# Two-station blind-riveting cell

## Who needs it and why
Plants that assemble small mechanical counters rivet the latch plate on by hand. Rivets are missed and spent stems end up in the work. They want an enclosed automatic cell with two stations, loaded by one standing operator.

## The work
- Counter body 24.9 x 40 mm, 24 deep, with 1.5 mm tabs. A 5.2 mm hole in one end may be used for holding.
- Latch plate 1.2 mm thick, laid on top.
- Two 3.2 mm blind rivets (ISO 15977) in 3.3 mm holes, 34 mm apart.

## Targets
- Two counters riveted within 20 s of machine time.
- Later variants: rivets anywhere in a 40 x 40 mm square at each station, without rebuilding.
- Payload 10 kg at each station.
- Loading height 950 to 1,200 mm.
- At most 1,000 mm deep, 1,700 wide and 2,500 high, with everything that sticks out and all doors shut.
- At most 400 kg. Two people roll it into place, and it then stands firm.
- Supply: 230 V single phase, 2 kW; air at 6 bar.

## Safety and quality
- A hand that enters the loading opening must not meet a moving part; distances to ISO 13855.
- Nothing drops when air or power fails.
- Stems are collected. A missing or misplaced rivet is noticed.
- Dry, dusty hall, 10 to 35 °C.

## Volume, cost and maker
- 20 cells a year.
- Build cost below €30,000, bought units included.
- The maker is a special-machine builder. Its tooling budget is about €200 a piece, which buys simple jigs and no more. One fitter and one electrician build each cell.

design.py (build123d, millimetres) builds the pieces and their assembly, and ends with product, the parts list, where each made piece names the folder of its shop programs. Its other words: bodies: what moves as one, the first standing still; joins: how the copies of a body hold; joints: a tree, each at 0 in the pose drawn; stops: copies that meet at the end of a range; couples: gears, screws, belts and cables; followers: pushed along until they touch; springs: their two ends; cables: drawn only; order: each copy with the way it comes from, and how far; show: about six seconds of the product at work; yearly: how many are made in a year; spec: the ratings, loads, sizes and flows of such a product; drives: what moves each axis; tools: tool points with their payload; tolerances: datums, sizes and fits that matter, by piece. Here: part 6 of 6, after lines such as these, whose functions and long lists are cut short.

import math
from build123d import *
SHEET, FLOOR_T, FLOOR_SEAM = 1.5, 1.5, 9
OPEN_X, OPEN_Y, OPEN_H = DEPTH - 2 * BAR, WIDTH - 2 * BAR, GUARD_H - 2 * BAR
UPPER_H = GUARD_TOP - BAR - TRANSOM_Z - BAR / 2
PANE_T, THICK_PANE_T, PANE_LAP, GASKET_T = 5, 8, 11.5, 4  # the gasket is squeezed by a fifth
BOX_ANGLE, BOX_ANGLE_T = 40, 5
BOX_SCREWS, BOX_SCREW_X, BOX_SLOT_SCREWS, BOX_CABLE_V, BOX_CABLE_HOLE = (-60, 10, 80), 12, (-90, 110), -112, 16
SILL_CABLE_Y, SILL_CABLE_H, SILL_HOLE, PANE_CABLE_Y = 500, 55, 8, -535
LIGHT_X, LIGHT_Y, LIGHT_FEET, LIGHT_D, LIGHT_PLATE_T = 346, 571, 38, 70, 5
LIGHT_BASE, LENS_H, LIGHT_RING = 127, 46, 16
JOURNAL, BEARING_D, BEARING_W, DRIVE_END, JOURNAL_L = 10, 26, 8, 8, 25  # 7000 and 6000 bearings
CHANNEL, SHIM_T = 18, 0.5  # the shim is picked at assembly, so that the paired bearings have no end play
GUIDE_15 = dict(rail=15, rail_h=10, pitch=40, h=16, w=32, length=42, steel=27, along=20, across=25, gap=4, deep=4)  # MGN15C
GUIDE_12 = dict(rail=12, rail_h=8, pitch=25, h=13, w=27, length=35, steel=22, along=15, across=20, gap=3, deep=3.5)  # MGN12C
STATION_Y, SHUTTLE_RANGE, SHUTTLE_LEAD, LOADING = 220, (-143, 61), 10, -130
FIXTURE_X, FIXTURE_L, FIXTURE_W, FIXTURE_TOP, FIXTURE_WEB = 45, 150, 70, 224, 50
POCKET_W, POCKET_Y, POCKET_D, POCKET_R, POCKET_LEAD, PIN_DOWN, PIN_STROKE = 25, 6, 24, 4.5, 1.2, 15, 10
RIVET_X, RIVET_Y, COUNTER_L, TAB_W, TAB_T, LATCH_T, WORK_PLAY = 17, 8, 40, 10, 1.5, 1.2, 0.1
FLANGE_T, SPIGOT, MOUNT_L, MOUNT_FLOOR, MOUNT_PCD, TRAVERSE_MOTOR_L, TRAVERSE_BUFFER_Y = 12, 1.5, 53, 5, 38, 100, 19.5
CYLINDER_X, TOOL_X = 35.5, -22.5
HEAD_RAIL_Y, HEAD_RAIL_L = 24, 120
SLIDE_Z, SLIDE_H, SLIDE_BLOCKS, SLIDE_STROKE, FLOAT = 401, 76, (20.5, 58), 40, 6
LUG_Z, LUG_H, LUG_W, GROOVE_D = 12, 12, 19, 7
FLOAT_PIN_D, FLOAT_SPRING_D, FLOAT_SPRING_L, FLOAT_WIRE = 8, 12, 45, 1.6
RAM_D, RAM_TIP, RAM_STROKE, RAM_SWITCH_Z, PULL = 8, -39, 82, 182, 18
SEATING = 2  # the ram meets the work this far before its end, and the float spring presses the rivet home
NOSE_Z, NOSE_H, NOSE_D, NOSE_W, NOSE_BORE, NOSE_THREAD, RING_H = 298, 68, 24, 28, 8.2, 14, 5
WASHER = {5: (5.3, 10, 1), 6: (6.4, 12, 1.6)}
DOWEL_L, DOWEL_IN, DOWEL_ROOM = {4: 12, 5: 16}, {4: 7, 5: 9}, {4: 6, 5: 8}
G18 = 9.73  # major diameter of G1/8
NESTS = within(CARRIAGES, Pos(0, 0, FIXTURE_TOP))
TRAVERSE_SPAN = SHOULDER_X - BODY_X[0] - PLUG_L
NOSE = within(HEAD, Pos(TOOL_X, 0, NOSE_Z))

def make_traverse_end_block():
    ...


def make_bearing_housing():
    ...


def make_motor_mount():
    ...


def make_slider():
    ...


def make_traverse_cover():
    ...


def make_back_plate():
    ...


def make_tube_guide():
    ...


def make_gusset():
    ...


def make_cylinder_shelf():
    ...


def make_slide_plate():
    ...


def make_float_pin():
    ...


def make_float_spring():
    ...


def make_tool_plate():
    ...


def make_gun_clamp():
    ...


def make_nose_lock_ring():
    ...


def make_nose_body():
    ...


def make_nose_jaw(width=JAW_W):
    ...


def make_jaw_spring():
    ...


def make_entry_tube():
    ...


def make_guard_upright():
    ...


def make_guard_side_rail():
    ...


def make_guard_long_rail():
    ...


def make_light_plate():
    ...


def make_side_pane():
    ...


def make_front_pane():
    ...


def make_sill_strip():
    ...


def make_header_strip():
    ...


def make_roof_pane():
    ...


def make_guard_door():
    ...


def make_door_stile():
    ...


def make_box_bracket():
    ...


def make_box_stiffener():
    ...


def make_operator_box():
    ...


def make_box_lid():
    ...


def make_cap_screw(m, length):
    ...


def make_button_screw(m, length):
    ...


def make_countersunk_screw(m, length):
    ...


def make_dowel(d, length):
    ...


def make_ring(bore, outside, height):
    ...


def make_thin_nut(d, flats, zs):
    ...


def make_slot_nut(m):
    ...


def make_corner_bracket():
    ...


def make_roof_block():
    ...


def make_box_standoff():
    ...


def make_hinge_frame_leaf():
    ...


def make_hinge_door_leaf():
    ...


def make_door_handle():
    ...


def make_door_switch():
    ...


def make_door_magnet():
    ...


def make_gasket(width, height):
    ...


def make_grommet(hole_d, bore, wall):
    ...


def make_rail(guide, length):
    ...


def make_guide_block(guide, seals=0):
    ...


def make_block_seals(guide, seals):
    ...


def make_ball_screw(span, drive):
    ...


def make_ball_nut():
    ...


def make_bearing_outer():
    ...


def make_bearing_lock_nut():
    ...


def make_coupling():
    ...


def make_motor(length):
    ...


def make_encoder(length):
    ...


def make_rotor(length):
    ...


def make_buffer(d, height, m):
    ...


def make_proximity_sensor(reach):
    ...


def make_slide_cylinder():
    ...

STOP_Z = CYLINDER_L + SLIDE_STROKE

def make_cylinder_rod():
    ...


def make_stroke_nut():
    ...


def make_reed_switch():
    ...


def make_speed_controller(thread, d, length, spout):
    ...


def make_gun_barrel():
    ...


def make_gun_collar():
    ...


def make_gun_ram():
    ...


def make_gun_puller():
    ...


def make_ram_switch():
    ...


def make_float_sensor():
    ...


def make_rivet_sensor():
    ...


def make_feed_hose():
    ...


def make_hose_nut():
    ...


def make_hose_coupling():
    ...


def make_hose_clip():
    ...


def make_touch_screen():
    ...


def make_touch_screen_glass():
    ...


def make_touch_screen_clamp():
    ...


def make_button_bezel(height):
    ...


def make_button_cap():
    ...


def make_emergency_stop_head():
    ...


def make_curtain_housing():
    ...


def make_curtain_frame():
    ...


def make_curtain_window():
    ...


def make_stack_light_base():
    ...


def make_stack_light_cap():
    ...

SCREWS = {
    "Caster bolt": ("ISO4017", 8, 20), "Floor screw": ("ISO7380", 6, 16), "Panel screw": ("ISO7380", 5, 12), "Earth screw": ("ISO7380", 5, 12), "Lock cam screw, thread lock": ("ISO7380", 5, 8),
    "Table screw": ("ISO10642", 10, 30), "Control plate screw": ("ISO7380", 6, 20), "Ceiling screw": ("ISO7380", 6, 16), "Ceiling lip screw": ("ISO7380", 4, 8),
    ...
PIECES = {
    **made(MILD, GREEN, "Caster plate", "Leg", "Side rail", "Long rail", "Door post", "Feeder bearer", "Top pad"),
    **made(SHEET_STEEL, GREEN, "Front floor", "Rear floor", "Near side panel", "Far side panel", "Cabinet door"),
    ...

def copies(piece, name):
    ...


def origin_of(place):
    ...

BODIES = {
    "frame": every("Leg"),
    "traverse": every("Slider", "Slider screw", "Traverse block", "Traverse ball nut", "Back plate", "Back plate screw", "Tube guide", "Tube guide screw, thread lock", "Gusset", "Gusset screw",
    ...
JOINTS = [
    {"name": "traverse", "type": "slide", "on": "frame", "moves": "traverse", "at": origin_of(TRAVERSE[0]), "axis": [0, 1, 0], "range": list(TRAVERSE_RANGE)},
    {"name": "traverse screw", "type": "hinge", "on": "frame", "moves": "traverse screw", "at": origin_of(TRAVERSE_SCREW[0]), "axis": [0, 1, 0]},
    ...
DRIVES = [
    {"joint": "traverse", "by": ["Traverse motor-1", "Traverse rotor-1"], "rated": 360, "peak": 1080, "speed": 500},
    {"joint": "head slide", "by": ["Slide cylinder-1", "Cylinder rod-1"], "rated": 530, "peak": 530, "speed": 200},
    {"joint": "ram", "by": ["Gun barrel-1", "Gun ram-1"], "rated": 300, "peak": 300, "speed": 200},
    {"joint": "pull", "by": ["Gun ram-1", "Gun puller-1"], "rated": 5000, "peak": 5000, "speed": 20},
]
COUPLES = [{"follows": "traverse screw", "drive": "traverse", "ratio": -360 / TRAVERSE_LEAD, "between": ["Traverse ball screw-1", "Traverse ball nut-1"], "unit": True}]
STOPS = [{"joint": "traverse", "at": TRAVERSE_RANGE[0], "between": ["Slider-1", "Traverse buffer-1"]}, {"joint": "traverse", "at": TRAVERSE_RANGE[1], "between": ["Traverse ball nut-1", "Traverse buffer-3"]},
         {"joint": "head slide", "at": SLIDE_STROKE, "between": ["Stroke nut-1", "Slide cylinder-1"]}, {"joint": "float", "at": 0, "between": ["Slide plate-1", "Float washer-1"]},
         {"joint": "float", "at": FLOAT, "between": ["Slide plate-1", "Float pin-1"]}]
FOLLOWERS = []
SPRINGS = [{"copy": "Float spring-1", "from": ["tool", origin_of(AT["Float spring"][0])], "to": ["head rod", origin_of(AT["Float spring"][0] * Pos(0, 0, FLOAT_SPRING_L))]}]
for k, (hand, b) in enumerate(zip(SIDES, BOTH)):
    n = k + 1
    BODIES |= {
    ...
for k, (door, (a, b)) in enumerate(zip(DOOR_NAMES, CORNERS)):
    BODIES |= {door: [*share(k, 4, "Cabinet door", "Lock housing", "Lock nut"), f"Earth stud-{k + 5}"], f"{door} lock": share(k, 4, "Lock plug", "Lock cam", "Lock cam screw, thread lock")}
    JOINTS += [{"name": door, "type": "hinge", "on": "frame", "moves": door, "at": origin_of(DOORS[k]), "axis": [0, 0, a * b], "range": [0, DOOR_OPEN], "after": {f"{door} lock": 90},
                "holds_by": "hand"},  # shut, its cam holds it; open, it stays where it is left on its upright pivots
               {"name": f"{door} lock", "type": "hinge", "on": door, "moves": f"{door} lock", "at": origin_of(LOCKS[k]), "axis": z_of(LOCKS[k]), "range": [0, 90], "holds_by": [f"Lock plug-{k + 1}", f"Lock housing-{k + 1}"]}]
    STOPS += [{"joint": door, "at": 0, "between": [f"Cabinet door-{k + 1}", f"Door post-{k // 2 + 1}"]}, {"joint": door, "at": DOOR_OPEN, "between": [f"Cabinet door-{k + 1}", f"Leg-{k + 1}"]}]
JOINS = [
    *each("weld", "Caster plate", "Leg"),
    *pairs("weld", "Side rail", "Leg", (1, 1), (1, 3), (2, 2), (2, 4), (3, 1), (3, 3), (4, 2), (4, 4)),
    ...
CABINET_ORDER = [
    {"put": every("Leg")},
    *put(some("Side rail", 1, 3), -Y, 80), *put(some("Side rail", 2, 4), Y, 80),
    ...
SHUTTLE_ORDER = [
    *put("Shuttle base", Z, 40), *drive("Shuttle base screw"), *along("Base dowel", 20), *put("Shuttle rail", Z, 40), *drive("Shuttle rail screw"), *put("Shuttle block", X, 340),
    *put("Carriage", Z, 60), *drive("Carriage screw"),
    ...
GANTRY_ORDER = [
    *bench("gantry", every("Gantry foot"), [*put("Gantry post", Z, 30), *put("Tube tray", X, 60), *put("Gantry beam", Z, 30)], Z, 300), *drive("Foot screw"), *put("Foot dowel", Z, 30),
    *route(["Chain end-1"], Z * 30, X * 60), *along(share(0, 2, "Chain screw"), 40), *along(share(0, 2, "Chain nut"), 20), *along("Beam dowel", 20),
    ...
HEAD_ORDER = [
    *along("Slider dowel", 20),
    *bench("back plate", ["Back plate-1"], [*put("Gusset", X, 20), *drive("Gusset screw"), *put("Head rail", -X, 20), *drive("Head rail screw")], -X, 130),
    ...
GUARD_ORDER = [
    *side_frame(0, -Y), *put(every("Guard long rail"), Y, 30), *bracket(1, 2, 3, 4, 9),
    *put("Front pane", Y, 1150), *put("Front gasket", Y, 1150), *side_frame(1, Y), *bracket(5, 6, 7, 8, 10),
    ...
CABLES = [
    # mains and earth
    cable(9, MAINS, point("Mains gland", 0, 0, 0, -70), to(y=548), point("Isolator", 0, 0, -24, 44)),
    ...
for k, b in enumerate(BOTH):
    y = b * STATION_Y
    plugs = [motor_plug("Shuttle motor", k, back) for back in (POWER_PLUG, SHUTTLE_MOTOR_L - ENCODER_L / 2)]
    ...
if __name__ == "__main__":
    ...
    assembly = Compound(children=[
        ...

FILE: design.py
        *copies(make_guide_block(GUIDE_15), "Traverse block"),  # Traverse block
        *copies(make_proximity_sensor(11), "Traverse sensor"),  # Traverse sensor
        *copies(make_slider(), "Slider"),  # Slider
        *copies(make_cap_screw(*SCREWS["Slider screw"][1:]), "Slider screw"),  # Slider screw
        *copies(make_ball_screw(TRAVERSE_SPAN, 13), "Traverse ball screw"),  # Traverse ball screw
        *copies(make_ball_nut(), "Traverse ball nut"),  # Traverse ball nut
        *copies(make_traverse_end_block(), "Traverse end block"),  # Traverse end block
        *copies(make_bearing_housing(), "Bearing housing"),  # Bearing housing
        *copies(make_countersunk_screw(*SCREWS["Plug screw"][1:]), "Plug screw"),  # Plug screw
        *copies(make_buffer(8, 8, 3), "Traverse buffer"),  # Traverse buffer
        *copies(make_motor_mount(), "Motor mount"),  # Motor mount
        *copies(make_cap_screw(*SCREWS["Motor mount screw"][1:]), "Motor mount screw"),  # Motor mount screw
        *copies(make_coupling(), "Coupling"),  # Coupling
        *copies(make_motor(TRAVERSE_MOTOR_L), "Traverse motor"),  # Traverse motor
        *copies(make_encoder(TRAVERSE_MOTOR_L), "Traverse encoder"),  # Traverse encoder
        *copies(make_rotor(TRAVERSE_MOTOR_L), "Traverse rotor"),  # Traverse rotor
        *copies(make_cap_screw(*SCREWS["Traverse motor screw"][1:]), "Traverse motor screw"),  # Traverse motor screw
        *copies(make_traverse_cover(), "Traverse cover"),  # Traverse cover
        *copies(make_button_screw(*SCREWS["Traverse cover screw"][1:]), "Traverse cover screw"),  # Traverse cover screw
        *copies(make_ring(JOURNAL, 15, BEARING_W), "Thrust bearing inner"),  # Thrust bearing inner
        *copies(make_bearing_outer(), "Thrust bearing outer"),  # Thrust bearing outer
        *copies(make_ring(JOURNAL, 15, BEARING_W), "End bearing inner"),  # End bearing inner
        *copies(make_bearing_outer(), "End bearing outer"),  # End bearing outer
        *copies(make_ring(19, BEARING_D - 0.1, SHIM_T), "Bearing shim"),  # Bearing shim
        *copies(make_bearing_lock_nut(), "Bearing lock nut"),  # Bearing lock nut
        *copies(make_cap_screw(*SCREWS["Ball nut screw"][1:]), "Ball nut screw"),  # Ball nut screw
        *copies(make_back_plate(), "Back plate"),  # Back plate
        *copies(make_cap_screw(*SCREWS["Back plate screw"][1:]), "Back plate screw"),  # Back plate screw
        *copies(make_dowel(4, DOWEL_L[4]), "Slider dowel"),  # Slider dowel
        *copies(make_float_sensor(), "Float sensor"),  # Float sensor
        *copies(make_cap_screw(*SCREWS["Float sensor screw"][1:]), "Float sensor screw"),  # Float sensor screw
        *copies(make_tube_guide(), "Tube guide"),  # Tube guide
        *copies(make_cap_screw(*SCREWS["Tube guide screw, thread lock"][1:]), "Tube guide screw, thread lock"),  # Tube guide screw, thread lock
        *copies(make_gusset(), "Gusset"),  # Gusset
        *copies(make_cap_screw(*SCREWS["Gusset screw"][1:]), "Gusset screw"),  # Gusset screw
        *copies(make_cylinder_shelf(), "Cylinder shelf"),  # Cylinder shelf
        *copies(make_cap_screw(*SCREWS["Shelf screw"][1:]), "Shelf screw"),  # Shelf screw
        *copies(make_rail(GUIDE_12, HEAD_RAIL_L), "Head rail"),  # Head rail
        *copies(make_cap_screw(*SCREWS["Head rail screw"][1:]), "Head rail screw"),  # Head rail screw
        *copies(make_guide_block(GUIDE_12, 2), "Head block"),  # Head block
        *copies(make_block_seals(GUIDE_12, 2), "Head block seals"),  # Head block seals
        *copies(make_slide_plate(), "Slide plate"),  # Slide plate
        *copies(make_cap_screw(*SCREWS["Slide plate screw"][1:]), "Slide plate screw"),  # Slide plate screw
        *copies(make_slide_cylinder(), "Slide cylinder"),  # Slide cylinder
        *copies(make_cylinder_rod(), "Cylinder rod"),  # Cylinder rod
        *copies(make_stroke_nut(), "Stroke nut"),  # Stroke nut
        *copies(make_thin_nut(14, 22, (STOP_Z + 22, STOP_Z + 30)), "Stroke lock nut"),  # Stroke lock nut
        *copies(make_cap_screw(*SCREWS["Cylinder screw"][1:]), "Cylinder screw"),  # Cylinder screw
        *copies(make_reed_switch(), "Reed switch"),  # Reed switch
        *copies(make_speed_controller(G18, 14, 32, 23), "Speed controller"),  # Speed controller
        *copies(make_float_pin(), "Float pin"),  # Float pin
        *copies(make_ring(FLOAT_PIN_D + 0.02, FLOAT_PIN_D + 2, LUG_H), "Float bush"),  # Float bush
        *copies(make_float_spring(), "Float spring"),  # Float spring
        *copies(make_ring(4.3, 12, 1), "Float washer"),  # Float washer
        *copies(make_cap_screw(*SCREWS["Float screw, thread lock"][1:]), "Float screw, thread lock"),  # Float screw, thread lock
        *copies(make_tool_plate(), "Tool plate"),  # Tool plate
        *copies(make_cap_screw(*SCREWS["Tool plate screw"][1:]), "Tool plate screw"),  # Tool plate screw
        *copies(make_dowel(4, DOWEL_L[4]), "Slide dowel"),  # Slide dowel
        *copies(make_dowel(4, DOWEL_L[4]), "Clamp dowel"),  # Clamp dowel
        *copies(make_gun_clamp(), "Gun clamp"),  # Gun clamp
        *copies(make_cap_screw(*SCREWS["Gun clamp screw"][1:]), "Gun clamp screw"),  # Gun clamp screw
        *copies(make_cap_screw(*SCREWS["Pinch screw"][1:]), "Pinch screw"),  # Pinch screw
        *copies(make_gun_barrel(), "Gun barrel"),  # Gun barrel
        *copies(make_gun_collar(), "Gun collar"),  # Gun collar
        *copies(make_gun_ram(), "Gun ram"),  # Gun ram
        *copies(make_gun_puller(), "Gun puller"),  # Gun puller
        *copies(make_ram_switch(), "Ram switch"),  # Ram switch
        *copies(make_speed_controller(5, 9, 17.5, 14), "Gun throttle"),  # Gun throttle
        *copies(make_nose_lock_ring(), "Nose lock ring"),  # Nose lock ring
        *copies(make_nose_body(), "Nose body"),  # Nose body
        *copies(make_nose_jaw(), "Nose jaw"),  # Nose jaw
        *copies(make_dowel(3, NOSE_D), "Jaw pin"),  # Jaw pin
        *copies(make_jaw_spring(), "Jaw spring"),  # Jaw spring
        *copies(make_rivet_sensor(), "Rivet sensor"),  # Rivet sensor
        *copies(make_cap_screw(*SCREWS["Rivet sensor screw"][1:]), "Rivet sensor screw"),  # Rivet sensor screw
        *copies(make_entry_tube(), "Entry tube"),  # Entry tube
        *copies(make_hose_nut(), "Hose nut"),  # Hose nut
        *copies(make_feed_hose(), "Feed hose"),  # Feed hose
        *copies(make_hose_coupling(), "Hose coupling"),  # Hose coupling
        *copies(make_guard_upright(), "Guard upright"),  # Guard upright
        *copies(make_guard_side_rail(), "Guard side rail"),  # Guard side rail
        *copies(make_cap_screw(*SCREWS["Guard end screw"][1:]), "Guard end screw"),  # Guard end screw
        *copies(make_guard_long_rail(), "Guard long rail"),  # Guard long rail
        *copies(make_side_pane(), "Side pane"),  # Side pane
        *copies(make_gasket(OPEN_X, OPEN_H), "Side gasket"),  # Side gasket
        *copies(make_front_pane(), "Front pane"),  # Front pane
        *copies(make_gasket(OPEN_Y, UPPER_H), "Front gasket"),  # Front gasket
        *copies(make_grommet(BOX_CABLE_HOLE, 13, PANE_T), "Pane grommet"),  # Pane grommet
        *copies(make_sill_strip(), "Sill strip"),  # Sill strip
        *copies(make_header_strip(), "Header strip"),  # Header strip
        *copies(make_button_screw(*SCREWS["Strip screw"][1:]), "Strip screw"),  # Strip screw
        *copies(make_grommet(SILL_HOLE, 4.5, SHEET), "Sill grommet"),  # Sill grommet
        *copies(make_roof_block(), "Roof block"),  # Roof block
        *copies(make_roof_pane(), "Roof pane"),  # Roof pane
        *copies(make_ring(*WASHER[5]), "Roof washer"),  # Roof washer
        *copies(make_corner_bracket(), "Corner bracket"),  # Corner bracket
        *copies(make_corner_bracket(), "Table bracket"),  # Table bracket
        *copies(make_guard_door(), "Guard door"),  # Guard door
        *copies(make_hinge_frame_leaf(), "Hinge frame leaf"),  # Hinge frame leaf
        *copies(make_hinge_door_leaf(), "Hinge door leaf"),  # Hinge door leaf
        *copies(make_ring(*WASHER[5]), "Door leaf washer"),  # Door leaf washer
        *copies(make_door_handle(), "Door handle"),  # Door handle
        *copies(make_door_stile(), "Door stile"),  # Door stile
        *copies(make_ring(*WASHER[5]), "Door stile washer"),  # Door stile washer
        *copies(make_button_screw(*SCREWS["Door stile screw"][1:]), "Door stile screw"),  # Door stile screw
        *copies(make_ring(*WASHER[6]), "Door handle washer"),  # Door handle washer
        *copies(make_door_switch(), "Door switch"),  # Door switch
        *copies(make_door_magnet(), "Door magnet"),  # Door magnet
        *copies(make_hose_clip(), "Hose clip"),  # Hose clip
        *copies(make_box_bracket(), "Box bracket"),  # Box bracket
        *copies(make_operator_box(), "Operator box"),  # Operator box
        *copies(make_box_stiffener(), "Box stiffener"),  # Box stiffener
        *copies(make_button_screw(*SCREWS["Box screw"][1:]), "Box screw"),  # Box screw
        *copies(make_grommet(BOX_CABLE_HOLE, 13, BOX_ANGLE_T + SHEET), "Box grommet"),  # Box grommet
        *copies(make_box_lid(), "Box lid"),  # Box lid
        *copies(make_box_standoff(), "Box standoff"),  # Box standoff
        *copies(make_button_screw(*SCREWS["Box lid screw"][1:]), "Box lid screw"),  # Box lid screw
        *copies(make_touch_screen(), "Touch screen"),  # Touch screen
        *copies(make_touch_screen_glass(), "Touch screen glass"),  # Touch screen glass
        *copies(make_touch_screen_clamp(), "Touch screen clamp"),  # Touch screen clamp
        *copies(make_button_bezel(11), "Emergency stop body"),  # Emergency stop body
        *copies(make_emergency_stop_head(), "Emergency stop head"),  # Emergency stop head
        *copies(make_button_bezel(10), "Push button body"),  # Push button body
        *copies(make_thin_nut(22, 27, (SHEET, 9)), "Mounting nut"),  # Mounting nut
        *copies(make_button_cap(), "Start button"),  # Start button
        *copies(make_button_cap(), "Reset button"),  # Reset button
        *copies(make_curtain_housing(), "Curtain housing"),  # Curtain housing
        *copies(make_curtain_frame(), "Curtain frame"),  # Curtain frame
        *copies(make_curtain_window(), "Curtain window"),  # Curtain window
        *copies(make_stack_light_base(), "Stack light base"),  # Stack light base
        *copies(make_stack_light_cap(), "Stack light cap"),  # Stack light cap
        *copies(make_ring(LIGHT_D - 8, LIGHT_D - 4, LENS_H), "Yellow lamp"),  # Yellow lamp
        *copies(make_ring(LIGHT_D - 8, LIGHT_D - 4, LENS_H), "Green lamp"),  # Green lamp
        *copies(make_ring(LIGHT_D - 8, LIGHT_D - 4, LENS_H), "Red lamp"),  # Red lamp
        *copies(make_ring(LIGHT_D - 8, LIGHT_D, LIGHT_RING), "Stack light ring"),  # Stack light ring
        *copies(make_button_screw(*SCREWS["Roof screw"][1:]), "Roof screw"),  # Roof screw
        *copies(make_button_screw(*SCREWS["Door leaf screw"][1:]), "Door leaf screw"),  # Door leaf screw
        *copies(make_button_screw(*SCREWS["Door handle screw"][1:]), "Door handle screw"),  # Door handle screw
        *copies(make_slot_nut(6), "Slot nut"),  # Slot nut
        *copies(make_cap_screw(*SCREWS["Bracket screw"][1:]), "Bracket screw"),  # Bracket screw
        *copies(make_cap_screw(*SCREWS["Table bracket screw"][1:]), "Table bracket screw"),  # Table bracket screw
        *copies(make_button_screw(*SCREWS["Fitting screw"][1:]), "Fitting screw"),  # Fitting screw

        *copies(make_light_plate(), "Light plate"),  # Light plate
        *copies(make_countersunk_screw(*SCREWS["Light plate screw"][1:]), "Light plate screw"),  # Light plate screw
        *copies(make_button_screw(*SCREWS["Light screw"][1:]), "Light screw"),  # Light screw
    ])

product = {
    "name": "Two-station blind-riveting cell",
    "yearly": 20,
    "pieces": PIECES,
    "bodies": BODIES,
    "joins": JOINS,
    "joints": JOINTS,
    "drives": DRIVES,
    "couples": COUPLES,
    "stops": STOPS,
    "followers": FOLLOWERS,
    "springs": SPRINGS,
    "tools": [{"on": "Nose body-1", "at": origin_of(NOSE[0]), "payload_kg": 0.5}] + [{"on": f"Nest-{k + 1}", "at": origin_of(NESTS[k]), "payload_kg": 10} for k in range(2)],
    # Supply rails
    #   230 V 10 A, from the mains gland through isolator, breaker and filter: to the power supply, and through both contactors to the three servo drives and the feeder's controller
    #   24 V 5 A, from the power supply: fan, both safety relays, PLC (with the stack light), wiring board (with the valves), and by the terminal row the touch screen and curtains
    #   air 5 bar, from the inlet through the air unit to the valve manifold, where a regulator gives the ram 3 bar; oil 150 bar, from the booster to the gun
    #   earth, from the mains gland to the earth bar on the control plate, and on to the welded frame; the table, the front floor, each door and each side panel has a wire to a stud on the frame
    # Motors: servo drive 1 traverse, 2 far shuttle, 3 near shuttle; each has an orange 4 x 1.0 mm2 cable (10 A peak) and a green encoder cable. The axes lie level and have no brakes.
    # Sensors: 9 limit and home sensors, 2 part sensors, the 4 reed switches of slide and ram, and the rivet sensor, each by its grey lead to a socket of the wiring board, and from there to the PLC;
    #   the float sensor, 2 pin switches, oil switch and stem sensor by the terminal row and its grey multicore to the PLC; the track sensor to the feeder's controller, which a PLC output enables;
    #   the air unit's pressure switch by its grey lead to a PLC input
    # Valves: ten coils, each from its PLC output by the wiring board and a 12-core cable: slide down, ram down, far pin, separator, blast, near pin, vacuum, booster, slide up, ram up
    # Operator: Start and Reset by the box's yellow cable, the terminal row and the same multicore to the PLC; the touch screen by its data cable to the PLC's port
    # Stop, by yellow cables and the terminal row; each relay reports to a PLC input:
    #   safety relay 1 takes the emergency stop and the four door switches; it drops both contactors, the dump valve and relay 2
    #   safety relay 2 takes the curtain; it opens the safe torque off of all three drives and the coil supply of slide, ram, booster and feed. Mains, air, vacuum and lock pins stay on
    #   that coil supply runs from the wiring board through the relay's contacts and back, and alone feeds the PLC's output group for these seven coils
    #   curtain 10 ms, relay 15, torque off 5, dynamic braking 30: ISO 13855 asks 2000 x 0.06 + 8 x (25 - 14) = 208, and the shuttles stop 238 behind the beams
    #   with their coils or the air off, the holding valves keep slide and ram where they stand; the air comes back by a soft start
    # One curtain guards both stations: the operator loads both nests, and the cell rivets both
    "cables": CABLES,
    "order": CABINET_ORDER + SHUTTLE_ORDER + GANTRY_ORDER + HEAD_ORDER + GUARD_ORDER,
    "show": [
        {"move": {"near shuttle": LOADING, "far shuttle": LOADING}, "seconds": 0.7},
        {"move": {"near pin": PIN_STROKE, "far pin": PIN_STROKE}, "seconds": 0.2},
        {"move": {"near shuttle": TOOL_X - FIXTURE_X + RIVET_X, "traverse": RIVET_Y - STATION_Y}, "seconds": 0.7},
        {"move": {"head slide": SLIDE_STROKE}, "seconds": 0.3},
        {"move": {"ram": RAM_STROKE, "float": SEATING}, "seconds": 0.4},
        {"move": {"pull": PULL}, "seconds": 0.5},
        {"move": {"head slide": 0, "ram": 0, "float": 0, "pull": 0}, "seconds": 0.4},
        {"move": {"far shuttle": TOOL_X - FIXTURE_X - RIVET_X, "traverse": RIVET_Y + STATION_Y}, "seconds": 1},
        {"move": {"head slide": SLIDE_STROKE}, "seconds": 0.3},
        {"move": {"ram": RAM_STROKE, "float": SEATING}, "seconds": 0.4},
        {"move": {"pull": PULL}, "seconds": 0.5},
        {"move": {"head slide": 0, "ram": 0, "float": 0, "pull": 0}, "seconds": 0.4},
        {"move": {"traverse": 0, "near shuttle": LOADING, "far shuttle": LOADING}, "seconds": 0.6},
        {"move": {"near pin": 0, "far pin": 0}, "seconds": 0.2},
    ],
    "tolerances": {"together": [["Gantry foot", "Table"]]},  # the gantry is set square to the shuttles, and then reamed for its dowels
    "spec": {"size": [870, None, 2205], "grams": 290000, "volts": 230, "watts": 2000},
}
